**Kick-off: cross-belt parcel sorting robot**

We are to design a low driverless vehicle that carries one parcel on a short belt and runs it off sideways into a chute. The customer is a small integrator that builds fenced sorting platforms and needs 400 robots a year for a handful of sites. Its own technicians keep them running with hand tools. It is a mid-priced product: cost matters, but so does a robot that stays in service.

**The platform**
- Level, dusty steel, indoors; steps up to 3 mm at plate joints, shocks up to 2 g laden.
- Printed floor codes on a 660 mm grid. The robot must turn on the spot inside one cell, beside a neighbour that does the same.
- Discharge lanes have chute lips 180 mm high on both sides, 480 mm apart. Robots don't turn there.
- The dock feeds up to 54 V and 6 A through two contacts on the centre line, 75 and 101 mm above the floor, and may push with 100 N. A flat robot must still charge. The robot's contacts must be dead away from the dock.

**Targets**
- Parcels up to 5 kg and 320 x 320 mm, discharged to either side at 0.8 m/s or more.
- Carrying surface at most 240 mm above the floor. It takes 200 N from a leaning hand.
- Travel at 1.8 m/s or more.
- With the stop button pressed, a laden stop within 1.5 m. The button takes a 200 N blow.
- On loss of power it brakes itself, and can then be pushed by hand.
- It sees an obstacle ahead in time to stop short of it.
- Five hours between charges, at a mean draw of 55 W from a 48 V supply.
- At most 28 kg empty, for a two-person lift.
- Fuses and battery plug reachable without removing the outer skin.

No certified safety controller is asked for. Processes and suppliers are open.

---

## What the platform asks of the robot

I take 25 kg empty and 30 kg laden.

- **Stopping:** a ramp of 2 m/s² needs 30 × 2 = 60 N at the floor. Rolling drag gives about 6 N of it, so each tyre holds 27 N.
- **Starting:** 1.5 m/s² needs 45 N plus drag, about 26 N a tyre.
- **Shock:** 2 g laden is about 590 N, or 300 N a tyre if the casters take nothing.
- **Belt:** friction of 0.3 under 5 kg is 15 N. Moving parcel, belt and rollers, about 8 kg in all, at 2 m/s² adds 16 N.

## Shape and running gear

| Choice | Taken | Rejected, and why |
|---|---|---|
| Plan | 500 mm disc with flats 416 apart | A 500 x 416 rectangle sweeps 650 mm, which leaves 10 mm between turning neighbours |
| Wheel drive | 50 mm motor with a 9:1 planetary stage | The same motor without gears gives 0.32 N m of the 1.6 needed. It would need a stack of 150 mm, and the arm stands 120 from the centre line |
| Springing | Both wheel arms tied by a bar | Free arms give 198 N m/rad in roll. A parcel at the belt's end (49 N × 0.19 m) tilts the body 2.7° and moves a tyre 8 mm; the travel is 5 |
| Belt drive | Gearless motor inside the roller | A motor under the deck needs a second belt and its tensioner, while the roller stands empty |

The drive wheels stand on the middle axis, 340 mm apart, with a swivel caster ahead and one behind on the centre line. The body turns about its middle, where the code reader looks down. The deck is the widest thing in a turn: its side plates' corners sweep 586 mm.

## Keeping the tyres loaded

The casters carry part of the weight, so a rigid axle would lose grip at a plate joint. Each wheel hangs on an arm with its pivot 160 mm ahead of the axle and 32 above the floor. A tyre's load then changes by only 32/160, a fifth of its pull.

Each spring pushes with 1.69 N/mm × 33.5 mm = 57 N on the tail, 228 mm from the pivot. That is 81 N at the tyre. With the drives' own weight, the left tyre carries 106 N and the right 95 N. A post and a polyurethane buffer limit the wheel to 5 mm each way.

I size the stop for 5 kg lying 65 mm to the left, about where a 320 mm parcel reaches the deck's edge. The right tyre keeps 95 − 9.4 − 5.4 ≈ 80 N and must hold 27 N, a friction of 0.34. I expect 0.4 to 0.6 on dusty steel. A small 5 kg parcel at the belt's very end would need about 0.44, so it must be loaded near the middle, if the customer agrees.

## Two driven axes

| | Wheel | Belt roller |
|---|---|---|
| Needed | 27 N × 60 mm = 1.6 N m | 31 N × 29 mm = 0.9 N m, while the belt speeds up |
| Given | 2.6 N m rated, 7 peak | 0.9 N m rated, 2.2 peak |
| Speed | 333 rpm, 2.1 m/s | 320 rpm, 0.96 m/s |
| Reducer | Sun 12, planets 42, ring 96; at peak 7/(9 × 3 × 0.003) = 86 N per sun mesh | None |
| Bearings | Two 6903; the outer one sees 300 × 21.5/14 = 460 N in a shock | Two 6003, 440 N each from belt tension |

The planet carrier is also the wheel shaft. Its bearings sit in a nose that reaches into the wheel, so the vehicle's weight stays off the gears. The swing arm is the gear case.

The belt is 364 mm wide. A V-guide inside each edge straddles the rollers and keeps it on track in both directions. The idler slides 11 mm in to fit the belt and 3 out to tension it. One turn of the M4 take-up screws stretches the 939 mm belt by 0.15 per cent.

## Pieces, materials and processes at 400 a year

| Pieces | Material | Process, and what it asks |
|---|---|---|
| Base plate, side plates | 6061-T6, 6 and 8 mm | Laser outline, then milled seats and chamfers |
| Swing arms, clevises | 6061-T6 | Milled from flat bar |
| Motor shaft, planets | 16MnCr5 | Turned, hobbed, case hardened, ground |
| Ring gear | 42CrMo4 | Turned and broached; teeth run right through |
| Brackets, riser | 5052-H32, 2 mm | Laser and bend |
| Caster bridges, battery strap | S235 | Laser and bend, zinc plated |
| Slider bed | Stainless 304, 1.2 mm | Laser and bend |
| Shell | ABS, 4 mm | Pressure formed; fitted inner faces are routed |
| Rim halves, lenses, deck covers | ABS, polycarbonate | Moulded; each tool serves two or four places |
| Control pockets, charging block | PA12 | Nylon powder printing; no tool for pieces that a robot needs once |
| Tyres | Polyurethane | Cast on the hub, keyed by flutes and a groove |

Motor stators and magnets, bearings, casters, belt, battery, drivers, reader and sensors are bought.

## Power, stopping and charging

A 48 V, 10 Ah pack feeds both drivers through a contactor. The stop button has two contacts, each with its own relay. If either drops, the drivers ramp the wheels down together; after 1.7 s the contactor and brake boards drop too. Without 24 V, each brake board loads its motor with resistors. The force falls with speed, so the robot can still be pushed.

The coils' plugs have a pitch of 2 mm and the lamps' 2.5, so neither fits the other's socket. With like plugs, a swap could leave the drivers live after a stop. The battery's and the dock's plugs on the power board are both XT30, though. Swapped, they put the battery on the dock contacts, so the dock's must become a kind that fits no other socket. After wiring, someone must still try that the stop button drops the contactor and both brake boards.

Five hours take 5 × 55 = 275 Wh. A 6 Ah iron phosphate pack holds 288 and would fall short once about 5 per cent of its capacity has gone, while rear caster, reader bracket and riser leave hardly any room for a larger case. So the pack has denser lithium-ion cells: 26 of size 21700 with 5 Ah each, 13 in series and two abreast. In three rows they take 65 x 195 mm of the 76 x 204 case. The dock's 54 V brings them to 4.15 V, about 95 per cent full: 46.8 V × 10 Ah × 0.95 = 445 Wh. At 70 per cent of its capacity, when it is to be replaced, the pack still gives 311. Nearly empty it falls to about 43 V, which leaves 1.9 m/s of travel and 0.86 at the belt. These are estimates: 1.8 m/s takes 41 V and 0.8 at the belt 40, so an aged pack's voltage under load must be measured. With 1.8 kg of cells, 0.7 of steel case and 0.3 of board and holders it weighs 2.8 kg.

An ideal diode sits behind the dock contacts. It lets a flat pack charge and keeps the contacts dead elsewhere. A chopper and resistor take braking energy that the battery refuses. Diode, chopper, relays, fuses and the brake boards' resistors aren't in the model yet.

## Cables past moving arms

Power runs mostly along the right side and signals mostly along the left. Over the motors the looms lie on the reader's bracket, clear of the moving arms. Each motor's phase cable rises in an arch to its brake board, and its encoder cable has a slack loop. The roller's lead leaves through its hollow spindle and plugs into the shell behind the front deck cover.

## Building and servicing

1. Build each wheel drive complete with its clevis.
2. Screw the stop, deck and shell posts to the base from below, the only work on that side.
3. Add drives, springs, casters, drivers, reader, battery, tie bar and boards.
4. Fit rim, shell and riser, then lower the finished deck until its dowels rest in the riser's notches.

Two cover screws, one plug and four deck screws free the deck. A 100 mm rubber plug in the riser then opens over the battery's plug and the place for the fuses.

## Check against the brief

| Target | Verdict |
|---|---|
| Turn in a 660 cell | Met: 586 swept |
| 480 lane, 180 lips | Met: 440 wide, belt at 210 |
| Surface at most 240 | Met: 210 |
| Parcel 320 x 320, 5 kg | Met: belt 364 wide, rollers 380 apart |
| Discharge 0.8 m/s | Met from the belt's middle at 48 V: top speed 0.96 (0.86 on a nearly empty pack isn't shown yet), and 0.8²/(2 × 2) = 0.16 m of run-up within the 0.19 to the end. A parcel lying 65 mm nearer needs 2.6 m/s²; to be tested |
| Travel 1.8 m/s | Met at 48 V: 2.1; the 1.9 on a nearly empty pack is still an estimate |
| Stop in 1.5 m | Met on the ramp: 2.1²/(2 × 2) = 1.1 m; grip to be tested |
| Braking without power | To be tested: an estimated 33 N a tyre at first, so up to 30 × 2.1²/66 = 2 m before drag helps. Pushed at 0.5 m/s it resists with 66 × 0.5/2.1 + 6 = 22 N |
| Obstacle ahead | To be tested: sensors reach 2 m against a stop of 1.1, but reaction time and low obstacles are open |
| 3 mm steps | Met: 5 mm of travel |
| Dust | Gears and bearings are sealed; the base is open round reader, wheels and casters, so boards and the reader's lens are to be tested |
| 2 g shock | To be tested: a tyre comes within about 1 mm of the shell; the buffer's hardness must be set first |
| 200 N on the deck | To be tested as a whole. The bed itself holds: over a 100 mm hand, 200 × 89/4 ÷ 24 mm³ = 185 MPa, under 304's yield of about 210. The 40 mm of belt between bed and roller is the doubtful place: its sag must be worked out |
| 200 N on the button, 100 N at the dock | To be tested. A flat robot has no holding brake and rolls off at about 6 N, so the customer must say what holds it in the dock |
| Dock supply | Contacts at 75 and 101: met. Dead behind the diode: only once that is placed and the dock's plug fits no other socket |
| Five hours | Met by the sum: 445 Wh/55 W = 8.1 h with a new pack, and 311/55 = 5.7 h with one due for replacement; to be tested |
| 28 kg | Estimates run from 22 to 25 kg; to be weighed |
| Fuses and battery plug | Plug met: the deck comes off, the skin stays on. The fuses must still be placed under the opening |
| Hand tools | Met for deck, battery, boards and wheels: screws and plugs only |
| Cost | Not costed |

**Trade-offs I accept**
- The shell's closed sides, and the rim that runs past each wheel, mean that both come off for a tyre change.
- The springs suit 25 kg. Starting empty then leaves about 8 N on the front caster, so the start ramp must stay at 1.5 m/s². At 22 kg only 15 N would rest on both casters, too little for that ramp, and the springs would need softening. This stays open until the robot is weighed.
- The battery's denser cells burn more readily than iron phosphate, hence their vented steel case; whether the customer's sites allow them must be asked. How many charges they last before the pack is down to 70 per cent must still be checked.

design.py (build123d, millimetres) builds the pieces and their assembly, and ends with product, the parts list, where each made piece names the folder of its shop programs. Its other words: bodies: what moves as one, the first standing still; joins: how the copies of a body hold; joints: a tree, each at 0 in the pose drawn; stops: copies that meet at the end of a range; couples: gears, screws, belts and cables; rolls: how it runs on the floor; springs: their two ends; cables: drawn only; order: each copy with the way it comes from, and how far; show: about six seconds of the product at work; along: threaded on before the wire is fixed; carries: the load of its use; yearly: how many are made in a year; spec: the ratings, loads, sizes and flows of such a product; drives: what moves each axis; tools: tool points with their payload. Part 1 of 4:

FILE: design.py
"""Cross-belt parcel sorting robot. x points forward, y left, z up; the origin is on the floor between the drive wheels."""
from functools import cache
from math import acos, asin, atan, atan2, cos, degrees, hypot, pi, radians, sin, tan

from build123d import *


# ---------------------------------------------------------------- sizes

# Holes for metric screws
CLEAR = {2.5: 2.9, 3: 3.4, 4: 4.5, 5: 5.5, 6: 6.6}
PITCH = {2.5: 0.45, 3: 0.5, 4: 0.7, 5: 0.8, 6: 1}
SINK = 2.24  # ISO 10642 head, in diameters
CLINCH_HOLE, STANDOFF_HOLE = 5.4, 4.2  # self-clinching M4 nut and M3 standoff
LEAD_IN = 0.5
EDGE_BREAK = 0.4  # chamfer on the cut edges of base plate and side plates
PRESS, WIDE_PRESS = 0.04, 0.06  # interference of pressed hubs, and of rings and caps over 50 across
SEAT, HOUSED = 0.008, 0.006  # seats of the bearing rings that turn: k5 over, K7 under the nominal size
SLIDING = 0.012  # play of the rings that stand: g6 on an axle, H7 in a housing
SLIP = 0.04  # pilots and pins, under the nominal size
M4_WASHER, M5_NUT = (9, 4.3, 0.8), (5, 8, 4.7)  # ISO 7089, ISO 4032

# Body: a disc with two flats
BODY_R, BODY_HALF, CORNER_R = 250, 208, 30
BASE_Z, BASE_T = 16, 6
FLOOR = BASE_Z + BASE_T
NOTCH_L, NOTCH_Y, NOTCH_R = 110, 108, 6
RIM_H, RIM_WALL, RIM_DRAFT, RIM_FLOOR, RIM_W = 18, 3, 0.3, 2.5, 15
RIM_SCREW_X, RIM_SCREW_Z = 99, 26
RIM_FOOT_X, RIM_FOOT_R, RIM_FOOT_ANGLE, RIM_LIP = 106, 241, 15, 9
RIM_SEAM = 0.4
RIM_ROOT_R = 1.4  # half the wall that carries the LED strip
GATE_X, GATE_D, GATE_SUNK = 240.5, 6, 0.8  # the gate's vestige lies in a pocket under the rim's foot, clear of the base plate
BLOCK, BLOCK_L = 10, 20
BLOCK_X, BLOCK_Y = RIM_SCREW_X - BLOCK_L / 4, BODY_HALF - RIM_WALL - RIM_DRAFT - BLOCK / 2
SHELL_Z, SHOULDER_Z, TOP_Z = FLOOR + RIM_H, 115, 130
SHELL_WALL, SHELL_DRAFT, SHOULDER_W, SHOULDER_R = 4, 2, 22, 6
LAND_T, POST_LAND_D, SOCKET_LAND = 2.5, 12.5, (16, 22, 5.5)  # the formed wall varies, so the top is routed to this thickness at posts and socket
TYRE_ROOM, TYRE_ROOM_FLANK, TYRE_ROOM_H = (40, 31, 11), 45, 10  # likewise over each tyre, which rises further as the buffers give
BAND_IN, BAND_H = 3.6, 28  # the lower edge is routed inside, for the lenses' lips and the pillars
TOP_SCREW_X, TOP_SCREW_Y = 127, 180
HATCH = (304, 316, 30)  # the riser is its lid; battery, boards, fuses and plugs lie under it
BACKING_X, BACKING_Y = 63, 199.6  # pillars behind the shell's flat sides
LENS_H, LENS_X, LENS_ANGLE = 20, 90, 25.5
LENS_WALL, LENS_BACK, LENS_LIP, LENS_GAP = 2.2, 3.7, 4, 0.3
LENS_TURN = 33  # the lens leaves its mould this far off the flat's normal
LED_WALL_IN, LED_W, LED_T = 12.2, 10, 1.5
EYE_D, EYE_Y, EYE_Z = 30, 32.5, 92
POCKET_W, POCKET_H, POCKET_R, POCKET_Z, POCKET_ANGLE = 64, 37, 4, 83, 34.5
POCKET_WALL, POCKET_FLOOR, POCKET_GAP, BEZEL_W, BEZEL_T = 2, 3.5, 0.35, 1.5, 1.2
STOP_DEPTH, BUTTON_DEPTH, BUTTON_PITCH = 21, 11, 28
STOP_HOLE, BUTTON_HOLE = 22.3, 16.2  # IEC 60947-5-1 panel holes
PORT_W, PORT_H, PORT_R, PORT_Z = 80, 66, 3, 79
CONTACT_Z = (75, 101)

# Deck
ROLLER_Y, ROLLER_Z, ROLLER_D = 190, 180, 57
BELT_W, BELT_T = 364, 1.5
VEE_X, VEE_W, VEE_H, VEE_FLANK = 176, 5, 3, 1  # a V-guide inside each edge of the belt
SIDE_X, SIDE_T, SIDE_R = 187, 8, 29
SKIRT_HALF, SKIRT_Z, SKIRT_LEAD_IN = 147, 132, 1.5
RISER_Z, RISER_H, RISER_HALF, RISER_RELIEF = 131, 17, 174, 1
RISER_END, RISER_SIDE = 125, 135  # half lengths of the end and side walls
INNER_X, RISER_X = SIDE_X - 0.2, SIDE_X - 0.4  # the axles' shoulders and the riser's ends, with play between the side plates
REST_Y, REST_Z, REST_W, REST_FLARE = 60, 143, (4.3, 6), 3  # the deck's dowels rest in a close and a wide notch at each end of the riser
SERVICE_AT, SERVICE_D = (92, -62), 100  # opening over the fuses and the battery's plug
COVER_W, COVER_H, COVER_D, COVER_Z = 300, 77, 16, 169.5
COVER_WALL, COVER_R, COVER_DRAFT = 2.5, 3, 1
COVER_SCREW_Y, WELL_D, WELL_WALL, WELL_FLOOR = 135, 6.4, 1.8, 2.5
RISER_SCREW_Y, RISER_SCREW_Z, ACCESS_D = (-100, 100), 142, 8  # the deck's screws, and their open wells in the covers
DROP_X, DROP_Y, DROP_HOLE = 202, 62, (8.4, 13.9, 1.6)  # the deck's socket, behind the front cover
DROP_SOCKET, DROP_PLUG, DROP_TOP, DROP_L, DROP_IN, DROP_OUT = (8, 13.5), (6.4, 11.9), 4, 15, 8, 12
COVER_NOTCH = (DROP_SOCKET[1] + 3.5, 12, 87)  # width, depth and flank angle of the cover's notch for the socket
POST_X, POST_Y, POST_HEX, POST_HOLE = 172, 85, 13, 17
BOOK_L, BOOK_W, BOOK_T, BOOK_X, BOOK_Y = 205, 255, 22, -18, 35

# Axes of the running gear
TRACK, WHEEL_D, WHEEL_W, TYRE_EDGE_R = 340, 120, 35, 3
AXLE_Z = WHEEL_D / 2

# Wheel drive. Its z runs outward along the axle from the swing arm's inner face; its x points forward.
ARM_Y, ARM_T = 120, 22
ARM_MID = ARM_Y + ARM_T / 2
FLANGE_D, FLANGE_PCD = 80, 68
PIVOT_X, PIVOT_Z, PIVOT_D, PIVOT_BOSS_R = 160, 32, 10, 9  # far ahead and low: a tyre's load changes by only a fifth of its pull
BEAM_RAKE, BEAM_SLOPE = 3, 20  # the arm's lower edge and its nose, as they rise from the boss
TIE_X, TIE_Z, TIE_W, TIE_T, TIE_SCREW_X, TIE_THREAD = 115, 53, 25, 10, 7, (5, 12)  # the bar that joins both arms against roll
BUSH_D, BUSH_L, BUSH_FLANGE_D, BUSH_FLANGE_T = 12, 9, 18, 1
SPRING_X, TONGUE_END, TONGUE_T, TONGUE_HOLE = -68, -80, 12, 11.5
MODULE, PRESSURE_ANGLE, SHIFT, BACKLASH = 0.5, 20, 0.3, 0.04
SUN_TEETH, PLANET_TEETH, PLANETS = 12, 42, 3
RING_TEETH = SUN_TEETH + 2 * PLANET_TEETH
RATIO = 1 + RING_TEETH / SUN_TEETH
PLANET_PCD = MODULE * (SUN_TEETH + PLANET_TEETH)
RING_D, RING_Z, RING_W = 56, 7, 11
RING_PIN_D, RING_PIN_L = 3, 24  # it stands 2 proud of the arm, and clocks the ring before the press begins, then the bearing nose
RING_NOTCH_D, RING_TURN = 3.1, 180 / RING_TEETH
NOSE_NOTCH_D, NOSE_NOTCH_Z = 4, RING_PIN_L + 1
SUN_W, SUN_NECK_D = 10, 4.8
PLANET_W, PLANET_BORE, PLANET_PIN_D, PLANET_PIN_L = 9, 8, 5, 20
PLANET_BUSH_BORE, PLANET_BUSH_L = 5.05, 10.2  # pressing closes the bore by 0.015, which leaves 0.03 of play on the m6 pin
THRUST_D, THRUST_T, PLANET_FLOAT = 11, 0.8, 0.3  # the bush's flange, and its end play in the carrier
SPACER_D, SPACER_PCD, SPACER_SPIGOT_D, SPACER_SPIGOT_L = 5, 29, 3, 5
SPACER_L = PLANET_BUSH_L + PLANET_FLOAT
GREASE_GRAMS = 5  # a third of the gear case's free room
CAGE_T, CAGE_BORE, CARRIER_D, PIN_LEAD_IN = 3, 12, 36, 0.3
CARRIER_Z, CARRIER_T = 17.5, 6.5
CAGE_Z = CARRIER_Z - SPACER_L - CAGE_T  # the carrier ring is pressed home on three spacers between the planets
PLANET_Z = CARRIER_Z - PLANET_FLOAT / 2 - THRUST_T - PLANET_W / 2
B608, B6903, B6003 = (8, 22, 7), (17, 30, 7), (17, 35, 10)  # bore, outside, width
MOTOR_D, MOTOR_L, MOTOR_PILOT_D, MOTOR_PILOT_L, MOTOR_FLANGE_T = 62, 60, 50, 3, 8
FIN_ROOT_D, FIN_GAP, FIN_PITCH, FIN_COUNT, FIN_Z = 56, 3, 5, 6, -42
STATOR_D, STATOR_BORE, STATOR_L, STATOR_Z, END_TURNS = 50, 27, 30, -48, 5
ROTOR_D, ROTOR_BORE = 26, 12
LEAD_Z, LEAD_HOLE, LEAD_D = -52, 8, 5
SHIELD_T, SHIELD_PILOT_L, SHIELD_PCD = 9, 4, 56
TAIL_Z = -MOTOR_L - SHIELD_T
REAR_BEARING_Z = -MOTOR_L + SHIELD_PILOT_L - B608[2]
WAVE_WASHER, CHIP_ROOM = (21.5, 16, 1), 3  # the washer as fitted; it is 2.5 high when free
SHAFT_TAIL_Z, MAGNET_D, MAGNET_T, MAGNET_SUNK = -65, 6, 2.5, 0.5
BOARD_T = 1.6
ENCODER_D, ENCODER_PITCH = 42, 35
CAP_D, CAP_H, CAP_EAR_T, CAP_WALL = 48, 11, 2.5, 2
CAP_LEAD_Z, CAP_LEAD_HOLE, CAP_LEAD_D = -74, 6, 3.5
NOSE_D, NOSE_END, NOSE_FLANGE_T = 42, 51.5, 6
INNER_BEARING_Z, SLEEVE_D, SLEEVE_L, WHEEL_FLOAT = 25, 20, 7, 0.15
OUTER_BEARING_Z = INNER_BEARING_Z + B6903[2] + SLEEVE_L
SEAL_Z, SEAL_T = 46.5, 5
COLLAR_Z, COLLAR_L, COLLAR_D, COLLAR_T = OUTER_BEARING_Z + B6903[2], 9, 28, 2.5
HUB_Z, HUB_L, HUB_BOSS_D, HUB_WEB, HUB_D, HUB_BORE = COLLAR_Z + COLLAR_L, 18, 32, 7, 106, 98
HUB_HOLE_D, HUB_HOLE_PCD, HUB_HOLES = 20, 62, 6
HUB_GROOVE_W, HUB_GROOVE_DEPTH = 6, 0.8  # keys the tyre sideways
FLUTES, FLUTE_D, FLUTE_DEPTH = 12, 8, 1.5  # key it against the torque
WHEEL_Z = TRACK / 2 - ARM_Y
AXLE_END = HUB_Z + HUB_L - 1  # short of the washer by more than the stack under the hub can lack
KEY, KEY_L, KEY_DEPTH, KEY_PLAY = 5, 14, 3, 0.2  # DIN 6885
KEY_Z = (HUB_Z + AXLE_END) / 2  # the keyway is closed at both ends, so the key reaches neither collar nor washer
WASHER_D, WASHER_T = 26, 5

# Suspension
CLEVIS_L, CLEVIS_W, CLEVIS_H, CLEVIS_ROOF = 30, 45, 34, 6
CLEVIS_GAP = ARM_T + 2 * BUSH_FLANGE_T + 0.2
CLEVIS_SCREW_X, CLEVIS_SCREW_Y, DOWEL_D, DOWEL_L, DOWEL_HOLE = 10, 17.3, 4, 12, (4.1, 7)
PIN_HEAD_D, PIN_HEAD_T, CLIP_D, CLIP_T = 14, 2, 8, 1
STOP_HEX, STOP_H = 17, 24.5
GUIDE_D, GUIDE_L = 8, 60  # ISO 7379 shoulder screw
SPRING_D, SPRING_WIRE, SPRING_COILS, SPRING_FREE = 20, 1.8, 10.5, 71
SPRING_CAP_D, SPRING_CAP_T, SPRING_SPIGOT_D, SPRING_SPIGOT_L = 22, 3, 16, 2
BUFFER_D, BUFFER_BORE, BUFFER_L = 14, 7.5, 28
GUIDE_TOP = FLOOR + STOP_H + GUIDE_L
SPRING_Z = AXLE_Z + TONGUE_T / 2
SPRING_L = GUIDE_TOP - SPRING_CAP_T - SPRING_Z
BUFFER_Z = GUIDE_TOP - SPRING_CAP_T - SPRING_SPIGOT_L - BUFFER_L
DROOP = round(degrees(atan((AXLE_Z - TONGUE_T / 2 - FLOOR - STOP_H) / (PIVOT_X - SPRING_X + STOP_HEX / 2 - LEAD_IN))), 2)
RISE = round(degrees(atan((BUFFER_Z - SPRING_Z) / (PIVOT_X - SPRING_X + BUFFER_D / 2))), 2)

# Chassis fittings
SHEET, BEND_R = 2, 2  # folded brackets
CASTER_X, CASTER_H, CASTER_D, CASTER_W, CASTER_TRAIL, CASTER_OPENING = 185, 68, 50, 44, 18, 100
CASTER_PLATE, CASTER_SCREW_X, CASTER_SCREW_Y = (52, 70, 3), 17, 28
BRIDGE_T, BRIDGE_W, BRIDGE_HALF, BRIDGE_FOOT = 4, 56, 52, 77
BRIDGE_SCREW_X, BRIDGE_SCREW_Y, MOUNT_X, MOUNT_Y = 18, 69, 15, 39
BRIDGE_TOP = CASTER_H + BRIDGE_T
SHELL_POST_HEX, SHELL_POST_THREAD, DECK_POST_THREAD = 10, (4, 10), (6, 13)  # threads: diameter, depth
READER_Z, READER_H, READER_W, READER_LIGHT_D, READER_SCREW = 82, 30, 44, 56, 16
READER_OPENING = (100, 80, 10)  # the camera sees 124 by 99 of the floor
READER_BRACKET_W, READER_HALF, READER_LIP, READER_FOOT_X, READER_FOOT_Y = 90, 121, 10, 38, 100
READER_NOTCH_Y, READER_NOTCH = 75, (25, 30, 4)  # room for the battery's plugs
READER_TOP = READER_Z + READER_H
BATTERY_X, BATTERY = -94, (76, 204, 94)
BATTERY_LIP, BATTERY_PLAY = 14, 0.6
PAD_L, PAD_T, PAD_Y, PAD_GAP = 26, 4, 85, 2.8  # the strap squeezes its foam pads by 30 per cent
STRAP_W, STRAP_FOOT, STRAP_SCREW_X, STRAP_SCREW_Y = 26, 124, 6.5, 116
STRAP_HALF = BATTERY[1] / 2 + BATTERY_PLAY
BATTERY_Z = FLOOR + SHEET
SADDLE_Z, SADDLE_W, SADDLE_H = 110.5, 14, 16
SONAR_X, SONAR_HEAD_D, SONAR_HEAD_L, SONAR_THREAD, SONAR_L = 222, 29, 16, 18, 30
SONAR_BRACKET_W, SONAR_BRACKET_H, SONAR_BRACKET_X = 100, 36, 192
PORT_FACE_R, PORT_WALL, PORT_LAP, PORT_TOP = 243, 4, 4, 112.5
SLOT_W, SLOT_H, SLOT_X, SLOT_FLARE = 44, 44, 238, 8
PORT_FOOT_W, PORT_FOOT_T, PORT_HEEL, PORT_GUSSET = 16, 7, 20, 3
CONTACT_D, CONTACT_T, CONTACT_STUD_L, LUG_T, LUG_L = 11, 3, 16, 1, 16

# Electrics
WHEEL_DRIVER_X, WHEEL_DRIVER = 97, (70, 110, 28)
ROLLER_DRIVER_AT, ROLLER_DRIVER = (91, 168), (48, 44, 26)
CONTACTOR_AT, CONTACTOR = (92, -167), (42, 34, 36)
CONVERTER_AT, CONVERTER = (-120, -150), (56, 40, 22)
RESISTOR_AT, RESISTOR = (51, -72), (18, 48, 14)  # the base plate is its heat sink
EAR_L, EAR_T = 9, 2
TRAY_X, TRAY_L, TRAY_W, PILLAR_H = 100, 88, 204, 45
PILLARS = [(76, 96), (76, -96), (139, 72), (139, -72)]
TRAY_Z = FLOOR + PILLAR_H
BOARD_L, BOARD_W, BOARD_Y, BOARD_HOLE_X, BOARD_HOLE_Y, STANDOFF_L = 84, 96, 53, 38, 44, 8
BRAKE_X, BRAKE_Y, BRAKE_W, BRAKE_HOLE_X, BRAKE_HOLE_Y, WING_END = 70, 125.5, 46, 17, 19, 150  # a brake board stands on each wing of the tray
BOARD_Z = TRAY_Z + STANDOFF_L
BOARD_TOP = BOARD_Z + BOARD_T
PLUG = {"power": (16, 9), "signal": (12, 6)}  # plug sections
PLUG_IN, PLUG_OUT = 4, 9
LED_END_ANGLE = LENS_ANGLE - 0.5
ENCODER_SOCKET_X, ENCODER_SOCKET = 11, (5, 11, 4.3)
MATED_H = {"XH": 10, "PH": 8, "VH": 16.5, "XT": 18}
JST = {"XH": (2.5, 4.9, 5.8), "PH": (2, 3.9, 4.5), "VH": (3.96, 3.9, 8.5)}  # pitch, length beyond the end pins, width
# Board connectors: kind, x, y, turn. Only the coils of contactor and brake boards have PH plugs, which fit no other socket
POWER_HEADERS = {"J1": ("XT30", -33, -27, -90), "J2": ("XT30", 2, -40, 180), "J3": ("XT30", 20, -40, 180), "J4": ("XT30", 34, -24, -90), "J5": ("XT30", -33, 11, -90),
                 "J6": ("XH4", -35, -8, 90), "J7": ("XH2", -35, 28, 90), "J8": ("XH10", 0, 41, 0), "J9": ("XH4", 35, -8, 90), "J10": ("XH3", 35, 5, 90),
                 "J11": ("PH2", 35, 16, 90), "J12": ("XH2", 35, 27, 90), "J13": ("PH2", -24, 42, 90), "J14": ("PH2", 29.5, -43, 90), "J15": ("XT30", 17.5, -21, -90)}
CONTROL_HEADERS = {"J1": ("XH10", 0, -41, 0), "J2": ("XH5", 20, 38, 0), "J3": ("XH5", 3, 38, 0), "J4": ("XH4", -35, -13, 90), "J5": ("XH4", -35, 16, 90),
                   "J6": ("XH4", 35, -30, 90), "J7": ("XH4", 35, -14, 90), "J8": ("XH4", 12, 24, 0), "J9": ("XH2", 35, 12, 90), "J10": ("XH2", -35, 2, 90)}
BRAKE_HEADERS = {"J1": ("VH4", -18, 6.5, 90), "J2": ("VH3", -18, -8.5, 90), "J3": ("PH2", 0, -18, 90)}

# Inside the deck. The rollers' z runs forward from their middle, their x to the left.
BAR_W, BAR_H, BAR_Y, BAR_SLOT, BAR_PORT, BAR_THREAD = 40, 20, 129, 6.2, 4.2, 15
BARS = (BAR_Y, -BAR_Y, 0)
BED_T, BED_R, BED_W, BED_LIP, BED_SCREW_X = 1.2, 1.5, 349, 18, (-130, 0, 130)
BAR_REBATE = 3  # the belt's guides pass over the crossbars' ends
BED_TOP = ROLLER_Z + ROLLER_D / 2
BAR_Z = BED_TOP - BED_T - BAR_H / 2
WINDOW_L, WINDOW_H, WINDOW_Z = 236, 22, 176
CLAMP_Y, CLAMP_REACH, CLAMP_T = 146, 8, 1.2  # holds the roller's lead against the side plate
TUBE_L, TUBE_SEAT_D, TUBE_SEAT_L = 346, 53.4, 15
DRIVE_TUBE_BORE, MAGNET_SEAT_D, IDLER_TUBE_BORE = 52, 53, 53
END_CAP_L, END_CAP_NOSE_D, END_CAP_CONE, END_CAP_LIP, VEE_PLAY = 14, 48, 1.5, 2, 0.5
ROLLER_BEARING_END, ROLLER_FLOAT = 177, 0.3
AXLE_SHOULDER = ROLLER_BEARING_END - B6003[2] - ROLLER_FLOAT / 2
SPINDLE_D, SPINDLE_BORE, SPINDLE_END_D, SPINDLE_FLATS = 20, 8, 14, 12  # the idler's axle is the same, but solid
SPINDLE_SEAT_D, SPINDLE_SEAT_FLATS = SPINDLE_END_D + 0.6, SPINDLE_FLATS + 0.2  # the seat's round corners clear the edges of the flats
SPINDLE_SLOT_W, SPINDLE_SLOT_Z = 6, 126
SLACK, TAKE_UP, TAKE_UP_SEAT = 11, 3, 5  # the idler goes in to let the belt's guides over the rollers, and out to tension it
LOCK_WINDOW, LOCK_Y = (5, 18), ROLLER_Y + 14.5  # room for the take-up's lock nut and its spanner
DRUM_STATOR_D, DRUM_STATOR_L, DRUM_STATOR_Z, DRUM_END_TURNS, AIR_GAP = 47, 100, 12, 7, 0.5
DRUM_KEY, DRUM_KEY_L, DRUM_KEY_DEPTH = 4, 32, 2.5  # DIN 6885
MAGNET_RING_L = 125  # it covers the stator and its Hall sensors
STATOR_PIN_D, STATOR_PIN_L, STATOR_PIN_PROUD = 3, 8, 3
STATOR_PIN_Z = DRUM_STATOR_Z - STATOR_PIN_D / 2
HALL_Z = DRUM_STATOR_Z + DRUM_STATOR_L + DRUM_END_TURNS


# ---------------------------------------------------------------- helpers

UP = (Align.CENTER, Align.CENTER, Align.MIN)
DOWN = (Align.CENTER, Align.CENTER, Align.MAX)


def four(x, y):
    """The corners of a centred rectangle."""
    return [(x, y), (-x, y), (-x, -y), (x, -y)]


def polar(r, angle):
    return (r * cos(radians(angle)), r * sin(radians(angle)))


def circle_of(d, count, start=0):
    return [polar(d / 2, start + 360 * k / count) for k in range(count)]


def both_ends(*corners):
    """Corners for z > 0, followed by their mirror images."""
    return [*corners, *[(c[0], -c[1], *c[2:]) for c in corners[::-1]]]


def outline(inset, z=0):
    """The body's plan at height z, drawn in by inset."""
    with BuildSketch(Plane.XY.offset(z)) as plan:
        with Locations(Rot(0, 0, 90)):
            Circle(BODY_R - inset)
        Rectangle(3 * BODY_R, 2 * (BODY_HALF - inset), mode=Mode.INTERSECT)
        fillet(plan.vertices(), CORNER_R - inset)
    return plan.sketch


def corner_path(start_x, end_angle):
    """The body's edge round its front left corner, from start_x on the flat to end_angle on the arc."""
    turn = degrees(asin((BODY_HALF - CORNER_R) / (BODY_R - CORNER_R)))
    centre = polar(BODY_R - CORNER_R, turn)
    with BuildLine() as path:
        Line((start_x, BODY_HALF), (centre[0], BODY_HALF))
        CenterArc(centre, CORNER_R, 90, turn - 90)
        CenterArc((0, 0), BODY_R, turn, end_angle - turn)
    return path.wire()


def corner_section(start_x, points):
    """A section (inset, z) at the start of corner_path; a third number rounds that corner."""
    with BuildSketch(Plane.YZ.offset(start_x)) as section:
        with BuildLine():
            Polyline([(BODY_HALF - p[0], p[1]) for p in points], close=True)
        make_face()
        for inset, z, r in (p for p in points if len(p) == 3):
            fillet(section.vertices().sort_by_distance((BODY_HALF - inset, z))[0], r)
    return section.sketch


@cache
def hull(wall=0):
    """The shell as a solid, from its lower edge up; with wall, the room inside it."""
    slope = atan2(TOP_Z - SHOULDER_Z, SHOULDER_W - SHELL_DRAFT)
    with BuildPart() as solid:
        loft([outline(wall),
              outline(SHELL_DRAFT + wall, SHOULDER_Z - SHELL_Z - wall * tan(pi / 4 - slope / 2)),
              outline(SHOULDER_W + wall * tan(slope / 2), TOP_Z - SHELL_Z - wall)], ruled=True)
        level = [e for e in solid.edges() if e.bounding_box().size.Z < 0.01 and e.center().Z > 1]
        fillet(level, SHOULDER_R - wall)
    return solid.part


def shell_r(z):
    """The shell's outer radius at height z above the floor."""
    return BODY_R - SHELL_DRAFT * (z - SHELL_Z) / (SHOULDER_Z - SHELL_Z)


def facing(angle, r, z):
    """A plane that looks out of the body at this bearing."""
    return Plane((*polar(r, angle), z), x_dir=(*polar(1, angle + 90), 0), z_dir=(*polar(1, angle), 0))


# ---------------------------------------------------------------- skin

def lens_notch():
    """The plan of the notch for the front left lens."""
    return [(LENS_X, BODY_HALF - 20), (LENS_X + 40, BODY_HALF - 40), polar(BODY_R - 20, LENS_ANGLE),
            polar(BODY_R + 20, LENS_ANGLE), (BODY_R, BODY_HALF + 20), (LENS_X, BODY_HALF + 20)]


def make_shell():
    with BuildPart() as shell:
        add(hull())
        add(hull(SHELL_WALL), mode=Mode.SUBTRACT)
        extrude(outline(BAND_IN), BAND_H, mode=Mode.SUBTRACT)
        with BuildSketch(Plane.XY.offset(TOP_Z - SHELL_Z - LAND_T)):
            with Locations(*four(TOP_SCREW_X, TOP_SCREW_Y)):
                Circle(POST_LAND_D / 2)
            with Locations((DROP_X, DROP_Y)):
                RectangleRounded(*SOCKET_LAND)
        extrude(amount=-2 * SHELL_WALL, mode=Mode.SUBTRACT)
        with BuildSketch(under(TOP_Z - SHELL_Z - LAND_T)):
            with GridLocations(1, TRACK, 1, 2):
                RectangleRounded(*TYRE_ROOM)
        extrude(amount=TYRE_ROOM_H, taper=-TYRE_ROOM_FLANK, mode=Mode.SUBTRACT)
        with BuildSketch():
            Polygon(*lens_notch(), align=None)
            mirror(about=Plane.XZ)
            mirror(about=Plane.YZ)
        extrude(amount=LENS_H, mode=Mode.SUBTRACT)
        with BuildSketch(*[facing(side * POCKET_ANGLE, BODY_R, POCKET_Z - SHELL_Z) for side in (1, -1)]):
            RectangleRounded(POCKET_W, POCKET_H, POCKET_R)
        extrude(amount=-15, mode=Mode.SUBTRACT)
        with BuildSketch(facing(180, BODY_R, PORT_Z - SHELL_Z)):
            RectangleRounded(PORT_W, PORT_H, PORT_R)
        extrude(amount=-15, mode=Mode.SUBTRACT)
        with BuildSketch(facing(0, BODY_R, EYE_Z - SHELL_Z)):
            with Locations((EYE_Y, 0), (-EYE_Y, 0)):
                Circle(EYE_D / 2)
        extrude(amount=-15, mode=Mode.SUBTRACT)
        with BuildSketch(Plane.XY.offset(TOP_Z - SHELL_Z)):
            with Locations(*four(TOP_SCREW_X, TOP_SCREW_Y)):
                Circle(CLEAR[4] / 2)
            with Locations(*four(POST_X, POST_Y)):
                Circle(POST_HOLE / 2)
            RectangleRounded(*HATCH)
            with Locations((DROP_X, DROP_Y)):
                RectangleRounded(*DROP_HOLE)
        extrude(amount=-2 * SHELL_WALL, mode=Mode.SUBTRACT)
    return shell.part


def make_rim(drilled=True):
    """The front half of the rim; the rear half is the same piece."""
    wall_h = RIM_H + LENS_H
    with BuildPart() as rim:
        loft([outline(0), outline(RIM_DRAFT, RIM_H - RIM_SEAM)], ruled=True)
        loft([outline(RIM_WALL + RIM_DRAFT), outline(RIM_WALL, RIM_H)], ruled=True, mode=Mode.SUBTRACT)
        with BuildSketch():  # foot
            add(outline(RIM_WALL / 2))
            add(outline(RIM_W), mode=Mode.SUBTRACT)
            split(bisect_by=Plane.YZ.offset(RIM_FOOT_X))
            with Locations(*[(0, side * (BODY_HALF - RIM_LIP / 2 - 1)) for side in (1, -1)]):  # stiffens the span beside each wheel
                Rectangle(BACKING_X - 6, RIM_LIP, align=(Align.MIN, Align.CENTER))
        extrude(amount=RIM_FLOOR)
        fillet(rim.edges().filter_by_position(Axis.Z, RIM_FLOOR - 0.01, RIM_FLOOR + 0.01).filter_by(GeomType.BSPLINE), 1)
        with BuildPart(mode=Mode.PRIVATE) as upstand:  # carries the LED strip
            toe = LED_WALL_IN - 2 * RIM_ROOT_R
            sweep(corner_section(RIM_FOOT_X, [(LED_WALL_IN, RIM_FLOOR, RIM_ROOT_R), (toe, RIM_FLOOR), (toe, RIM_FLOOR / 2), (RIM_W, RIM_FLOOR),
                                              (RIM_W - 0.4, wall_h), (LED_WALL_IN + 0.4, wall_h)]),
                  corner_path(RIM_FOOT_X, LENS_ANGLE))
            split(bisect_by=Plane((RIM_FOOT_X, 0, RIM_FLOOR), z_dir=(1, 0, -0.05)))
            split(bisect_by=Plane((0, 0, RIM_FLOOR), z_dir=(*polar(1, LENS_ANGLE + 90), -0.05)))
        add(upstand.part)
        add(upstand.part.mirror(Plane.XZ))
        with Locations((GATE_X, 0, RIM_FLOOR)):  # a pad keeps the foot's thickness over the gate's pocket
            Cone(GATE_D / 2 + 2 * GATE_SUNK, GATE_D / 2, GATE_SUNK, align=UP)
        with Locations((GATE_X, 0)):
            Cone(GATE_D / 2 + GATE_SUNK, GATE_D / 2, GATE_SUNK, align=UP, mode=Mode.SUBTRACT)
        split(bisect_by=Plane((RIM_SEAM, 0, 0), z_dir=(1, 0, -RIM_DRAFT / RIM_H)))
        with BuildSketch():
            with Locations(polar(RIM_FOOT_R, RIM_FOOT_ANGLE), polar(RIM_FOOT_R, -RIM_FOOT_ANGLE)):
                Circle(CLEAR[3] / 2)
        extrude(amount=RIM_FLOOR, mode=Mode.SUBTRACT)
        if drilled:
            with Locations((RIM_SCREW_X, 0, RIM_SCREW_Z - FLOOR)):
                Cylinder(CLEAR[3] / 2, 3 * BODY_HALF, rotation=(90, 0, 0), mode=Mode.SUBTRACT)
    return rim.part


def lens_profile():
    """The upper half of the lens's hat section as (inset, z), from its face round the lip to its back."""
    h, back, draft = LENS_H / 2 - LENS_GAP, LENS_BACK + LENS_WALL, 0.15
    return [(0, h - draft), (LENS_BACK - 0.25, h), (LENS_BACK, h + 0.25), (LENS_BACK, h + LENS_LIP), (back, h + LENS_LIP),
            (back, h - LENS_WALL + draft), (LENS_WALL, h - LENS_WALL, 1)]


def round_corner(half, start_x, end_angle):
    """A section that is the same either way up, swept round the corner and turned so that it faces +y."""
    with BuildPart() as band:
        section = corner_section(start_x, both_ends(*half))
        sweep(section.rotate(Axis.Z, LENS_TURN), corner_path(start_x, end_angle).rotate(Axis.Z, LENS_TURN))
    return band.part


def make_lens():
    return round_corner(lens_profile(), LENS_X + LENS_GAP, LENS_ANGLE + degrees(LENS_GAP / BODY_R))


def pocket(depth, holes):
    """A cup that is set in a window of the shell from outside. It faces +x; the body's axis is the z axis."""
    w, h, half = POCKET_W - 2 * POCKET_GAP, POCKET_H - 2 * POCKET_GAP, POCKET_H / 2 + 2 * BEZEL_W

    def cone(proud):
        return Solid.make_cone(shell_r(POCKET_Z - half) + proud, shell_r(POCKET_Z + half) + proud, 2 * half, Plane((0, 0, -half), x_dir=(-1, 0, 0)))

    floor = BODY_R - depth
    with BuildPart() as cup:
        with BuildSketch(Plane.YZ.offset(floor)):  # a thin bezel leads a blow into the shell, but spares the strip over the lens
            with Locations((0, POCKET_R - h / 2)):
                RectangleRounded(POCKET_W + 2 * BEZEL_W, POCKET_H + BEZEL_W - POCKET_GAP - POCKET_R, POCKET_R + BEZEL_W, align=(Align.CENTER, Align.MIN))
        extrude(amount=depth + 2 * BEZEL_T)
        add(cone(0.05), mode=Mode.SUBTRACT)
        with BuildSketch(Plane.YZ.offset(floor - POCKET_FLOOR)):
            RectangleRounded(w, h, POCKET_R)
        extrude(amount=depth + POCKET_FLOOR + 2 * BEZEL_T)
        add(cone(BEZEL_T), mode=Mode.INTERSECT)
        with BuildSketch(Plane.YZ.offset(floor)):
            RectangleRounded(w - 2 * POCKET_WALL, h - 2 * POCKET_WALL, POCKET_R - POCKET_WALL)
        extrude(amount=depth + 2 * BEZEL_T, mode=Mode.SUBTRACT)
        with BuildSketch(Plane.YZ.offset(floor)):
            for y, d in holes:
                with Locations((y, 0)):
                    Circle(d / 2)
        extrude(amount=-POCKET_FLOOR, mode=Mode.SUBTRACT)
    return cup.part


def make_stop_pocket():
    return pocket(STOP_DEPTH, [(0, STOP_HOLE)])


def make_button_pocket():
    return pocket(BUTTON_DEPTH, [(side * BUTTON_PITCH / 2, BUTTON_HOLE) for side in (1, -1)])


COVER_WELLS = [(side * COVER_SCREW_Y, 0) for side in (1, -1)]
COVER_ACCESS = [(y, RISER_SCREW_Z - COVER_Z) for y in RISER_SCREW_Y]


def cover_skin():
    """The deck cover's outside, with the wells for its own screws and the open ones for the deck's."""
    with BuildPart() as skin:
        with BuildSketch():
            RectangleRounded(COVER_W, COVER_H, COVER_R + 1)
        extrude(amount=COVER_D, taper=COVER_DRAFT)
        fillet(skin.edges().group_by(Axis.Z)[-1], 1.5)
        with Locations(*[(x, y, WELL_FLOOR) for x, y in COVER_WELLS]):
            Cone(WELL_D / 2, WELL_D / 2 + 0.3, COVER_D - WELL_FLOOR, align=UP, mode=Mode.SUBTRACT)
        with Locations(*COVER_ACCESS):
            Cone(ACCESS_D / 2, ACCESS_D / 2 + 0.3, COVER_D, align=UP, mode=Mode.SUBTRACT)
    return skin.part


def make_deck_cover():
    """A shallow box, open toward the side plate at z = 0."""
    inner = COVER_D - COVER_WALL
    with BuildPart() as cover:
        add(cover_skin())
        with BuildSketch():
            RectangleRounded(COVER_W - 2 * COVER_WALL, COVER_H - 2 * COVER_WALL, COVER_R + 1 - COVER_WALL)
        extrude(amount=inner, taper=COVER_DRAFT, mode=Mode.SUBTRACT)
        for d, places in ((WELL_D, COVER_WELLS), (ACCESS_D, COVER_ACCESS)):
            with Locations(*places):
                Cone(d / 2 + WELL_WALL, d / 2 + WELL_WALL + 0.3, inner, align=UP)
        with Locations(*COVER_WELLS):
            Cylinder(CLEAR[3] / 2, WELL_FLOOR, align=UP, mode=Mode.SUBTRACT)
        add(cover_skin(), mode=Mode.INTERSECT)
        fillet(cover.edges().filter_by_position(Axis.Z, inner - 0.01, inner + 0.01), 0.8)
        with BuildSketch(Plane.XZ.offset(COVER_H / 2 - COVER_WALL - 1)):  # notch for the deck's socket
            with Locations((DROP_Y, 0)):
                Trapezoid(*COVER_NOTCH, align=(Align.CENTER, Align.MIN))
        extrude(amount=COVER_WALL + 1, mode=Mode.SUBTRACT)
    return cover.part


def make_belt():
    """Its two guides straddle the rollers' ends, which keeps it on track both ways."""
    r = ROLLER_D / 2
    with BuildPart() as belt:
        with BuildSketch(Plane.YZ) as path:
            SlotCenterToCenter(2 * ROLLER_Y, ROLLER_D + 2 * BELT_T)
            SlotCenterToCenter(2 * ROLLER_Y, ROLLER_D, mode=Mode.SUBTRACT)
        extrude(amount=BELT_W / 2, both=True)
        with BuildSketch(Plane.XZ.offset(ROLLER_Y)) as guide:
            Polygon((VEE_X, r), (VEE_X + VEE_FLANK, r - VEE_H), (VEE_X + VEE_W - VEE_FLANK, r - VEE_H), (VEE_X + VEE_W, r), align=None)
        sweep(guide.sketch, path.sketch.face().inner_wires()[0])
        mirror(about=Plane.YZ)
    return belt.part


def make_book():
    with BuildPart() as book:
        Box(BOOK_L, BOOK_W, BOOK_T, align=UP)
        with BuildPart(mode=Mode.PRIVATE) as leaf:
            with BuildSketch(Plane((-BOOK_L / 2, -BOOK_W / 2, BOOK_T), x_dir=(*polar(1, 153), 0), z_dir=(*polar(1, 63), 0))):
                with BuildLine():
                    Line((0, 0), (0, -1))
                    ThreePointArc((0, -1), (60, 14), (120, 53))
                    Line((120, 53), (120, 54))
                    ThreePointArc((120, 54), (60, 15), (0, 0))
                make_face()
            extrude(amount=2 * BOOK_W)
            Box(BOOK_L, BOOK_W, 200, align=UP, mode=Mode.INTERSECT)
        add(leaf.part)
    return book.part


# ---------------------------------------------------------------- sections

def turned(*corners):
    """The half section of a turned piece, from corners (diameter, z); a third number chamfers that corner."""
    with BuildSketch(Plane.XZ) as section:
        with BuildLine():
            Polyline([(c[0] / 2, c[1]) for c in corners], close=True)
        make_face()
        for d, z, size in (c for c in corners if len(c) == 3):
            chamfer(section.vertices().sort_by_distance((d / 2, z))[0], size)
    return section.sketch


def ring(outside, bore, z0, z1, ease=0.3):
    """The half section of a plain ring with broken edges."""
    return turned((bore, z0, ease), (outside, z0, ease), (outside, z1, ease), (bore, z1, ease))


def folded(plane, points, t, r):
    """The section of a sheet of thickness t whose middle runs through points, with inside radius r."""
    way = [(Vector(b) - Vector(a)).normalized() for a, b in zip(points, points[1:])]
    left = [Vector(-w.Y, w.X) for w in way]
    out = [left[0], *((a + b) / (1 + a.dot(b)) for a, b in zip(left, left[1:])), left[-1]]
    sides = {s: [Vector(p) + o * (s * t / 2) for p, o in zip(points, out)] for s in (1, -1)}
    with BuildSketch(plane) as section:
        with BuildLine():
            Polyline(sides[1] + sides[-1][::-1], close=True)
        make_face()
        for k, (a, b) in enumerate(zip(way, way[1:]), 1):
            for s in (1, -1):
                fillet(section.vertices().sort_by_distance(sides[s][k])[0], r if s * a.cross(b).Z > 0 else r + t)
    return section.sketch


def hat(plane, half, height, foot, t, r):
    """A bridge with two feet; half and height are those of the room under it."""
    leg, top = half + t / 2, height + t / 2
    return folded(plane, [(-foot, t / 2), (-leg, t / 2), (-leg, top), (leg, top), (leg, t / 2), (foot, t / 2)], t, r)


def flanks(teeth, shift, root, tip, thinner):
    """Each involute tooth as the points of its rising and its falling flank; the first tooth stands on +x."""
    a, pitch_r = radians(PRESSURE_ANGLE), MODULE * teeth / 2
    base = pitch_r * cos(a)

    def half(r):
        roll = acos(min(base / r, 1))
        return degrees((pi / 2 + 2 * shift * tan(a)) / teeth - thinner / (2 * pitch_r) + tan(a) - a - tan(roll) + roll)

    start = max(root, base)
    flank = [(root, half(root) + degrees(0.25 * MODULE / root))] * (root < base) + [(r, half(r)) for r in (start, (start + tip) / 2, tip)]
    return [([polar(r, 360 * k / teeth - off) for r, off in flank], [polar(r, 360 * k / teeth + off) for r, off in flank[::-1]]) for k in range(teeth)]


def toothed(teeth, z=0):
    """The outline through the points that flanks gives."""
    edges = []
    for (rise, fall), (after, _) in zip(teeth, teeth[1:] + teeth[:1]):
        for a, b in ((rise[-1], fall[0]), (fall[-1], after[0])):
            edges.append(Edge.make_three_point_arc(a, (Vector(a) + Vector(b)).normalized() * hypot(*a), b))
        edges += [Edge.make_three_point_arc(*rise[-3:]), Edge.make_three_point_arc(*fall[:3])]
        if len(rise) == 4:
            edges += [Edge.make_line(*rise[:2]), Edge.make_line(*fall[2:])]
    with BuildSketch(Plane.XY.offset(z)) as gear:
        add(Face(Wire(edges)))
    return gear.sketch


def tip_d(teeth, shift):
    return MODULE * (teeth + 2 + 2 * shift)


def spur(teeth, shift):
    return flanks(teeth, shift, tip_d(teeth, shift) / 2 - 2.25 * MODULE, tip_d(teeth, shift) / 2, BACKLASH)


RING_ROOT = MODULE * (RING_TEETH + 2.5 - 2 * SHIFT)
RING_BORE = MODULE * (RING_TEETH - 1.6 - 2 * SHIFT)  # short tips, which clear the planets' root fillets


def ring_gaps():
    return flanks(RING_TEETH, -SHIFT, RING_BORE / 2, RING_ROOT / 2, -BACKLASH)


def drill_depth(d, depth):
    """How deep the hole is drilled for a thread of this depth."""
    return depth + 3 * PITCH[d]


def tapped(d, depth):
    """A blind tapped hole, down from z = 0."""
    core, deep = d - PITCH[d], drill_depth(d, depth)
    with BuildPart() as hole:
        revolve(turned((0, 0), (d, 0), (d, -depth), (core, -depth), (core, -deep), (0, -deep - 0.3 * core)), Axis.Z)
    return hole.part


def under(z):
    """A plane at height z that looks down."""
    return Plane((0, 0, z), x_dir=(1, 0, 0), z_dir=(0, 0, -1))


# ---------------------------------------------------------------- wheel drive

FLANGE_HOLES = circle_of(FLANGE_PCD, 4, 45)
SHIELD_HOLES = circle_of(SHIELD_PCD, 4, 45)
PLANET_PLACES = circle_of(PLANET_PCD, PLANETS)
SPACER_PLACES = circle_of(SPACER_PCD, PLANETS, 180 / PLANETS)
ENCODER_HOLES = circle_of(ENCODER_PITCH, 2, 90)
CAP_HOLES = circle_of(SHIELD_PCD, 2, 90)


ARM_PIVOT = (PIVOT_X, AXLE_Z - PIVOT_Z)
TIE_SCREWS_X = (TIE_X - TIE_SCREW_X, TIE_X + TIE_SCREW_X)
FLUTE_PLACES = circle_of(HUB_D + FLUTE_D - 2 * FLUTE_DEPTH, FLUTES, 180 / FLUTES)


def arm_outline():
    """The left arm, whose y points down: gear case, beam to the pivot, and tongue for the spring."""
    top = AXLE_Z - TIE_Z
    belly, nose = (Vector(ARM_PIVOT) + Vector(polar(PIVOT_BOSS_R, angle)) for angle in (90 + BEAM_RAKE, BEAM_SLOPE - 90))
    with BuildSketch() as arm:
        Circle(FLANGE_D / 2)
        Polygon((0, top), (nose.X - (nose.Y - top) / tan(radians(BEAM_SLOPE)), top), (nose.X, nose.Y), (belly.X, belly.Y),
                (0, belly.Y - belly.X * tan(radians(BEAM_RAKE))), align=None)
        with Locations(ARM_PIVOT):
            Circle(PIVOT_BOSS_R)
        Rectangle(-TONGUE_END, TONGUE_T, align=(Align.MAX, Align.CENTER))
        fillet(arm.vertices().filter_by(lambda v: abs(hypot(v.X, v.Y) - FLANGE_D / 2) < 0.01 and abs(v.Y) > 1), 10)
        fillet(arm.vertices().group_by(Axis.X)[0], 2)
    return arm.sketch


def make_swing_arm():
    """Lever and gear case in one, for the left wheel."""
    with BuildPart() as arm:
        extrude(arm_outline(), ARM_T)
        revolve(turned((0, 0), (MOTOR_PILOT_D + 2 * LEAD_IN, 0), (MOTOR_PILOT_D, LEAD_IN), (MOTOR_PILOT_D, RING_Z), (RING_D, RING_Z),
                       (RING_D, ARM_T - LEAD_IN), (RING_D + 2 * LEAD_IN, ARM_T), (0, ARM_T)), Axis.Z, mode=Mode.SUBTRACT)
        with Locations(*FLANGE_HOLES):
            Hole(CLEAR[4] / 2)
        with Locations((RING_D / 2, 0)):  # the pin that keys the ring is pressed into the shoulder, and lies half in the seat's wall
            Hole((RING_PIN_D - PRESS / 2) / 2)
        with Locations(ARM_PIVOT), Locations(Plane.XY.offset(ARM_T), under(0)):
            CounterSinkHole(BUSH_D / 2, BUSH_D / 2 + LEAD_IN, counter_sink_angle=90)
        with Locations((SPRING_X, 0, ARM_T / 2)):
            Cylinder(TONGUE_HOLE / 2, 2 * TONGUE_T, rotation=(90, 0, 0), mode=Mode.SUBTRACT)
        with Locations(*[Plane((x, AXLE_Z - TIE_Z, ARM_T / 2), z_dir=(0, -1, 0)) for x in TIE_SCREWS_X]):
            add(tapped(*TIE_THREAD), mode=Mode.SUBTRACT)
    return arm.part


def make_right_swing_arm():
    with BuildPart() as arm:
        add(make_swing_arm())
        mirror(about=Plane.XZ, mode=Mode.REPLACE)
    return arm.part

def make_motor_housing():
    """The front bearing slides into its seat. The stator's plugged lead is laid in through a slit, which the end shield closes."""
    pilot, seat, stack_end = MOTOR_PILOT_D - SLIP, B608[1] + SLIDING, STATOR_Z + STATOR_L
    with BuildPart() as housing:
        revolve(turned((18, MOTOR_PILOT_L), (pilot, MOTOR_PILOT_L, LEAD_IN), (pilot, 0), (FLANGE_D, 0, LEAD_IN), (FLANGE_D, -MOTOR_FLANGE_T, LEAD_IN),
                       (MOTOR_D, -MOTOR_FLANGE_T), (MOTOR_D, -MOTOR_L, LEAD_IN), (STATOR_D, -MOTOR_L, LEAD_IN), (STATOR_D, stack_end),
                       (STATOR_D - 3, stack_end), (STATOR_D - 3, -10), (seat, -10, LEAD_IN), (seat, 0), (18, 0)), Axis.Z)
        for k in range(FIN_COUNT):
            z = FIN_Z + k * FIN_PITCH
            revolve(turned((FIN_ROOT_D, z), (FLANGE_D, z), (FLANGE_D, z + FIN_GAP), (FIN_ROOT_D, z + FIN_GAP)), Axis.Z, mode=Mode.SUBTRACT)
        with Locations(*FLANGE_HOLES):
            Hole(4 / 2)
        with Locations(under(-MOTOR_L)), Locations(*SHIELD_HOLES):
            add(tapped(3, 10), mode=Mode.SUBTRACT)
        with BuildSketch(Plane.YZ):
            with Locations((0, LEAD_Z)):
                Circle(LEAD_HOLE / 2)
                Rectangle(LEAD_D, MOTOR_L + LEAD_Z, align=(Align.CENTER, Align.MAX))
        extrude(amount=MOTOR_D, mode=Mode.SUBTRACT)
    return housing.part


def make_end_shield():
    """The rear bearing slides in its seat, against a wave washer."""
    pilot, seat, nose, web = STATOR_D - SLIP, B608[1] + SLIP / 2, -MOTOR_L + SHIELD_PILOT_L, REAR_BEARING_Z - WAVE_WASHER[2]
    with BuildPart() as shield:
        revolve(turned((seat, nose, LEAD_IN), (pilot, nose, LEAD_IN), (pilot, -MOTOR_L), (MOTOR_D, -MOTOR_L, LEAD_IN), (MOTOR_D, TAIL_Z, LEAD_IN),
                       (28, TAIL_Z), (28, TAIL_Z + CHIP_ROOM), (16, TAIL_Z + CHIP_ROOM), (16, web), (seat, web)), Axis.Z)
        with Locations(under(TAIL_Z)):
            with Locations(*SHIELD_HOLES):
                Hole(CLEAR[3] / 2)
            with Locations(*CAP_HOLES):
                Hole(3 / 2)
            with Locations(*ENCODER_HOLES):
                add(tapped(2.5, 6), mode=Mode.SUBTRACT)
    return shield.part


def shaft_blank(stock=0):
    """The motor shaft's half section before hobbing; stock is what is left on the seats' diameters for grinding."""
    seat, rotor, sun = B608[0] + SEAT + stock, ROTOR_BORE + PRESS / 2 + stock, tip_d(SUN_TEETH, SHIFT)
    stack_end, rear = STATOR_Z + STATOR_L, REAR_BEARING_Z + B608[2]
    return turned((0, RING_Z + SUN_W), (sun, RING_Z + SUN_W), (sun, RING_Z), (SUN_NECK_D, RING_Z), (SUN_NECK_D, 1), (seat, 1, LEAD_IN), (seat, -B608[2]),
                  (11, -B608[2]), (11, stack_end + 5), (15, stack_end + 3), (15, stack_end), (rotor, stack_end), (rotor, STATOR_Z, 0.3), (11, STATOR_Z),
                  (11, rear), (seat, rear), (seat, SHAFT_TAIL_Z, 0.3), (MAGNET_D + 0.05, SHAFT_TAIL_Z), (MAGNET_D + 0.05, SHAFT_TAIL_Z + MAGNET_SUNK),
                  (0, SHAFT_TAIL_Z + MAGNET_SUNK))


def make_motor_shaft():
    with BuildPart() as shaft:
        revolve(shaft_blank(), Axis.Z)
        split(bisect_by=Plane.XY.offset(RING_Z), keep=Keep.BOTTOM)
        extrude(toothed(spur(SUN_TEETH, SHIFT), RING_Z), SUN_W, dir=(0, 0, 1))
    return shaft.part


def planet_blank(stock=0):
    d, bore = tip_d(PLANET_TEETH, -SHIFT), PLANET_BORE - stock
    return turned((bore, -PLANET_W / 2), (d, -PLANET_W / 2), (d, PLANET_W / 2), (bore, PLANET_W / 2, 0.3))


def make_planet():
    with BuildPart() as planet:
        extrude(toothed(spur(PLANET_TEETH, -SHIFT)), PLANET_W / 2, both=True)
        with Locations((0, 0, PLANET_W / 2)):
            CounterSinkHole(PLANET_BORE / 2, PLANET_BORE / 2 + 0.3, counter_sink_angle=90)
    return planet.part


def make_planet_bush():
    """Pressed into the planet up to its flange, it runs on the pin; both ends stand proud of the gear as thrust faces. Its origin is under the flange."""
    seat, end = PLANET_BORE + PRESS / 2, THRUST_T - PLANET_BUSH_L
    with BuildPart() as bush:
        revolve(turned((PLANET_BUSH_BORE, THRUST_T, PIN_LEAD_IN), (THRUST_D, THRUST_T), (THRUST_D, 0), (seat, 0), (seat, end, PIN_LEAD_IN), (PLANET_BUSH_BORE, end)), Axis.Z)
    return bush.part


def make_carrier_spacer():
    """Its origin is on the shoulder that stops on the carrier's flange."""
    spigot = SPACER_SPIGOT_D + PRESS / 2
    with BuildPart() as spacer:
        revolve(turned((0, SPACER_SPIGOT_L), (spigot, SPACER_SPIGOT_L, PIN_LEAD_IN), (spigot, 0), (SPACER_D, 0), (SPACER_D, -SPACER_L), (0, -SPACER_L)), Axis.Z)
    return spacer.part


def make_gear_grease():
    """The fill, as a bead round the carrier ring."""
    with BuildPart() as bead:
        revolve(ring(MOTOR_PILOT_D, CARRIER_D + 3, MOTOR_PILOT_L, RING_Z), Axis.Z)
    return bead.part


def ring_blank(bore=RING_BORE):
    return turned((bore, 0), (RING_D + WIDE_PRESS, 0, LEAD_IN), (RING_D + WIDE_PRESS, RING_W, LEAD_IN), (bore, RING_W))


def make_ring_gear():
    with BuildPart() as gear:
        revolve(ring_blank(RING_BORE - 2), Axis.Z)
        extrude(toothed(ring_gaps()), RING_W, dir=(0, 0, 1), mode=Mode.SUBTRACT)
        with Locations(polar(RING_D / 2, -RING_TURN)):  # this groove runs down the pin as the ring is pressed in
            Hole(RING_NOTCH_D / 2)
    return gear.part


def make_carrier_shaft():
    back, seat, end = CARRIER_Z + CARRIER_T, B6903[0] + SEAT, B6903[0] - SLIP / 2
    with BuildPart() as shaft:
        revolve(turned((0, CARRIER_Z), (CARRIER_D, CARRIER_Z, LEAD_IN), (CARRIER_D, back, LEAD_IN), (SLEEVE_D, back), (SLEEVE_D, INNER_BEARING_Z),
                       (seat, INNER_BEARING_Z), (seat, COLLAR_Z), (end, COLLAR_Z + 1), (end, AXLE_END, LEAD_IN), (0, AXLE_END)), Axis.Z)
        with Locations(under(CARRIER_Z)), Locations(*PLANET_PLACES):
            CounterSinkHole((PLANET_PIN_D - PRESS / 2) / 2, PLANET_PIN_D / 2 + PIN_LEAD_IN, CARRIER_T + 1, counter_sink_angle=90)
        with Locations(under(CARRIER_Z)), Locations(*SPACER_PLACES):
            CounterSinkHole(SPACER_SPIGOT_D / 2, SPACER_SPIGOT_D / 2 + PIN_LEAD_IN, CARRIER_T + 1, counter_sink_angle=90)
        with Locations((0, 0, AXLE_END)):
            add(tapped(6, 14), mode=Mode.SUBTRACT)
        with BuildSketch(Plane.YZ.offset(B6903[0] / 2 - KEY_DEPTH)):
            with Locations((0, KEY_Z)):
                SlotOverall(KEY_L + KEY_PLAY, KEY, rotation=90)
        extrude(amount=KEY, mode=Mode.SUBTRACT)
    return shaft.part


def cage_outline():
    with BuildSketch() as cage:
        Circle(CARRIER_D / 2 + 1)
        Circle(CAGE_BORE / 2, mode=Mode.SUBTRACT)
    return cage.sketch


def make_carrier_ring():
    with BuildPart() as cage:
        extrude(cage_outline(), CAGE_T)
        with Locations((0, 0, CAGE_T)), Locations(*PLANET_PLACES):
            CounterSinkHole((PLANET_PIN_D - PRESS / 2) / 2, PLANET_PIN_D / 2 + PIN_LEAD_IN, counter_sink_angle=90)
    return cage.part


def make_bearing_nose():
    """The outer rings slide in their seats; the web between them is a little thinner than the sleeve between the inner rings."""
    pilot, face, flange = RING_D - SLIP, RING_Z + RING_W + 0.1, ARM_T + NOSE_FLANGE_T
    seat, web, room = B6903[1] + SLIDING, INNER_BEARING_Z + B6903[2] + WHEEL_FLOAT, INNER_BEARING_Z - 0.5
    with BuildPart() as nose:
        revolve(turned((CARRIER_D + 4, face), (pilot, face, LEAD_IN), (pilot, ARM_T), (FLANGE_D, ARM_T, LEAD_IN), (FLANGE_D, flange, LEAD_IN), (NOSE_D, flange),
                       (NOSE_D, NOSE_END, LEAD_IN), (seat, NOSE_END, LEAD_IN), (seat, OUTER_BEARING_Z), (B6903[1] - 3, OUTER_BEARING_Z), (B6903[1] - 3, web),
                       (seat, web), (seat, room, LEAD_IN), (CARRIER_D + 4, room)), Axis.Z)
        with Locations(*FLANGE_HOLES):
            Hole(CLEAR[4] / 2)
        with Locations((RING_D / 2, 0)):  # goes over the ring's pin
            Cylinder(NOSE_NOTCH_D / 2, NOSE_NOTCH_Z, align=UP, mode=Mode.SUBTRACT)
    return nose.part


def make_sleeve():
    """Spaces the wheel bearings."""
    with BuildPart() as sleeve:
        revolve(ring(SLEEVE_D, B6903[0] + 0.1, 0, SLEEVE_L), Axis.Z)
    return sleeve.part


def make_seal_collar():
    """The lip seal's track, with a flange that spreads the wheel screw's force on the hub."""
    bore, flange = B6903[0] + SLIP / 2, COLLAR_L - COLLAR_T
    with BuildPart() as collar:
        revolve(turned((bore, 0, 0.3), (SLEEVE_D, 0, 0.3), (SLEEVE_D, flange), (COLLAR_D, flange), (COLLAR_D, COLLAR_L, 0.3), (bore, COLLAR_L)), Axis.Z)
    return collar.part


def hub_blank():
    """The hub's half section as turned."""
    half, web, bore = WHEEL_W / 2, HUB_Z - WHEEL_Z, B6903[0]
    groove, root = HUB_GROOVE_W / 2, HUB_D - 2 * HUB_GROOVE_DEPTH
    return turned((bore, web, LEAD_IN), (HUB_BORE, web), (HUB_BORE, -half, LEAD_IN), (HUB_D, -half), (HUB_D, -groove), (root, -groove), (root, groove),
                  (HUB_D, groove), (HUB_D, half), (HUB_BOSS_D, half), (HUB_BOSS_D, web + HUB_L, LEAD_IN), (bore, web + HUB_L))


def make_wheel_hub():
    """Its origin is the middle of the tread."""
    half, web, bore = WHEEL_W / 2, HUB_Z - WHEEL_Z, B6903[0]
    with BuildPart() as hub:
        revolve(hub_blank(), Axis.Z)
        with BuildSketch(Plane.XY.offset(web + HUB_WEB)):
            Circle(HUB_BORE / 2)
            Circle(HUB_BOSS_D / 2, mode=Mode.SUBTRACT)
        extrude(amount=HUB_L, mode=Mode.SUBTRACT)
        with Locations(*circle_of(HUB_HOLE_PCD, HUB_HOLES, 30)):
            Hole(HUB_HOLE_D / 2)
        with Locations(*FLUTE_PLACES):
            Cylinder(FLUTE_D / 2, half, align=UP, mode=Mode.SUBTRACT)
        Box(bore / 2 + KEY - KEY_DEPTH + 0.3, KEY, web + HUB_L, align=(Align.MIN, Align.CENTER, Align.MIN), mode=Mode.SUBTRACT)
    return hub.part
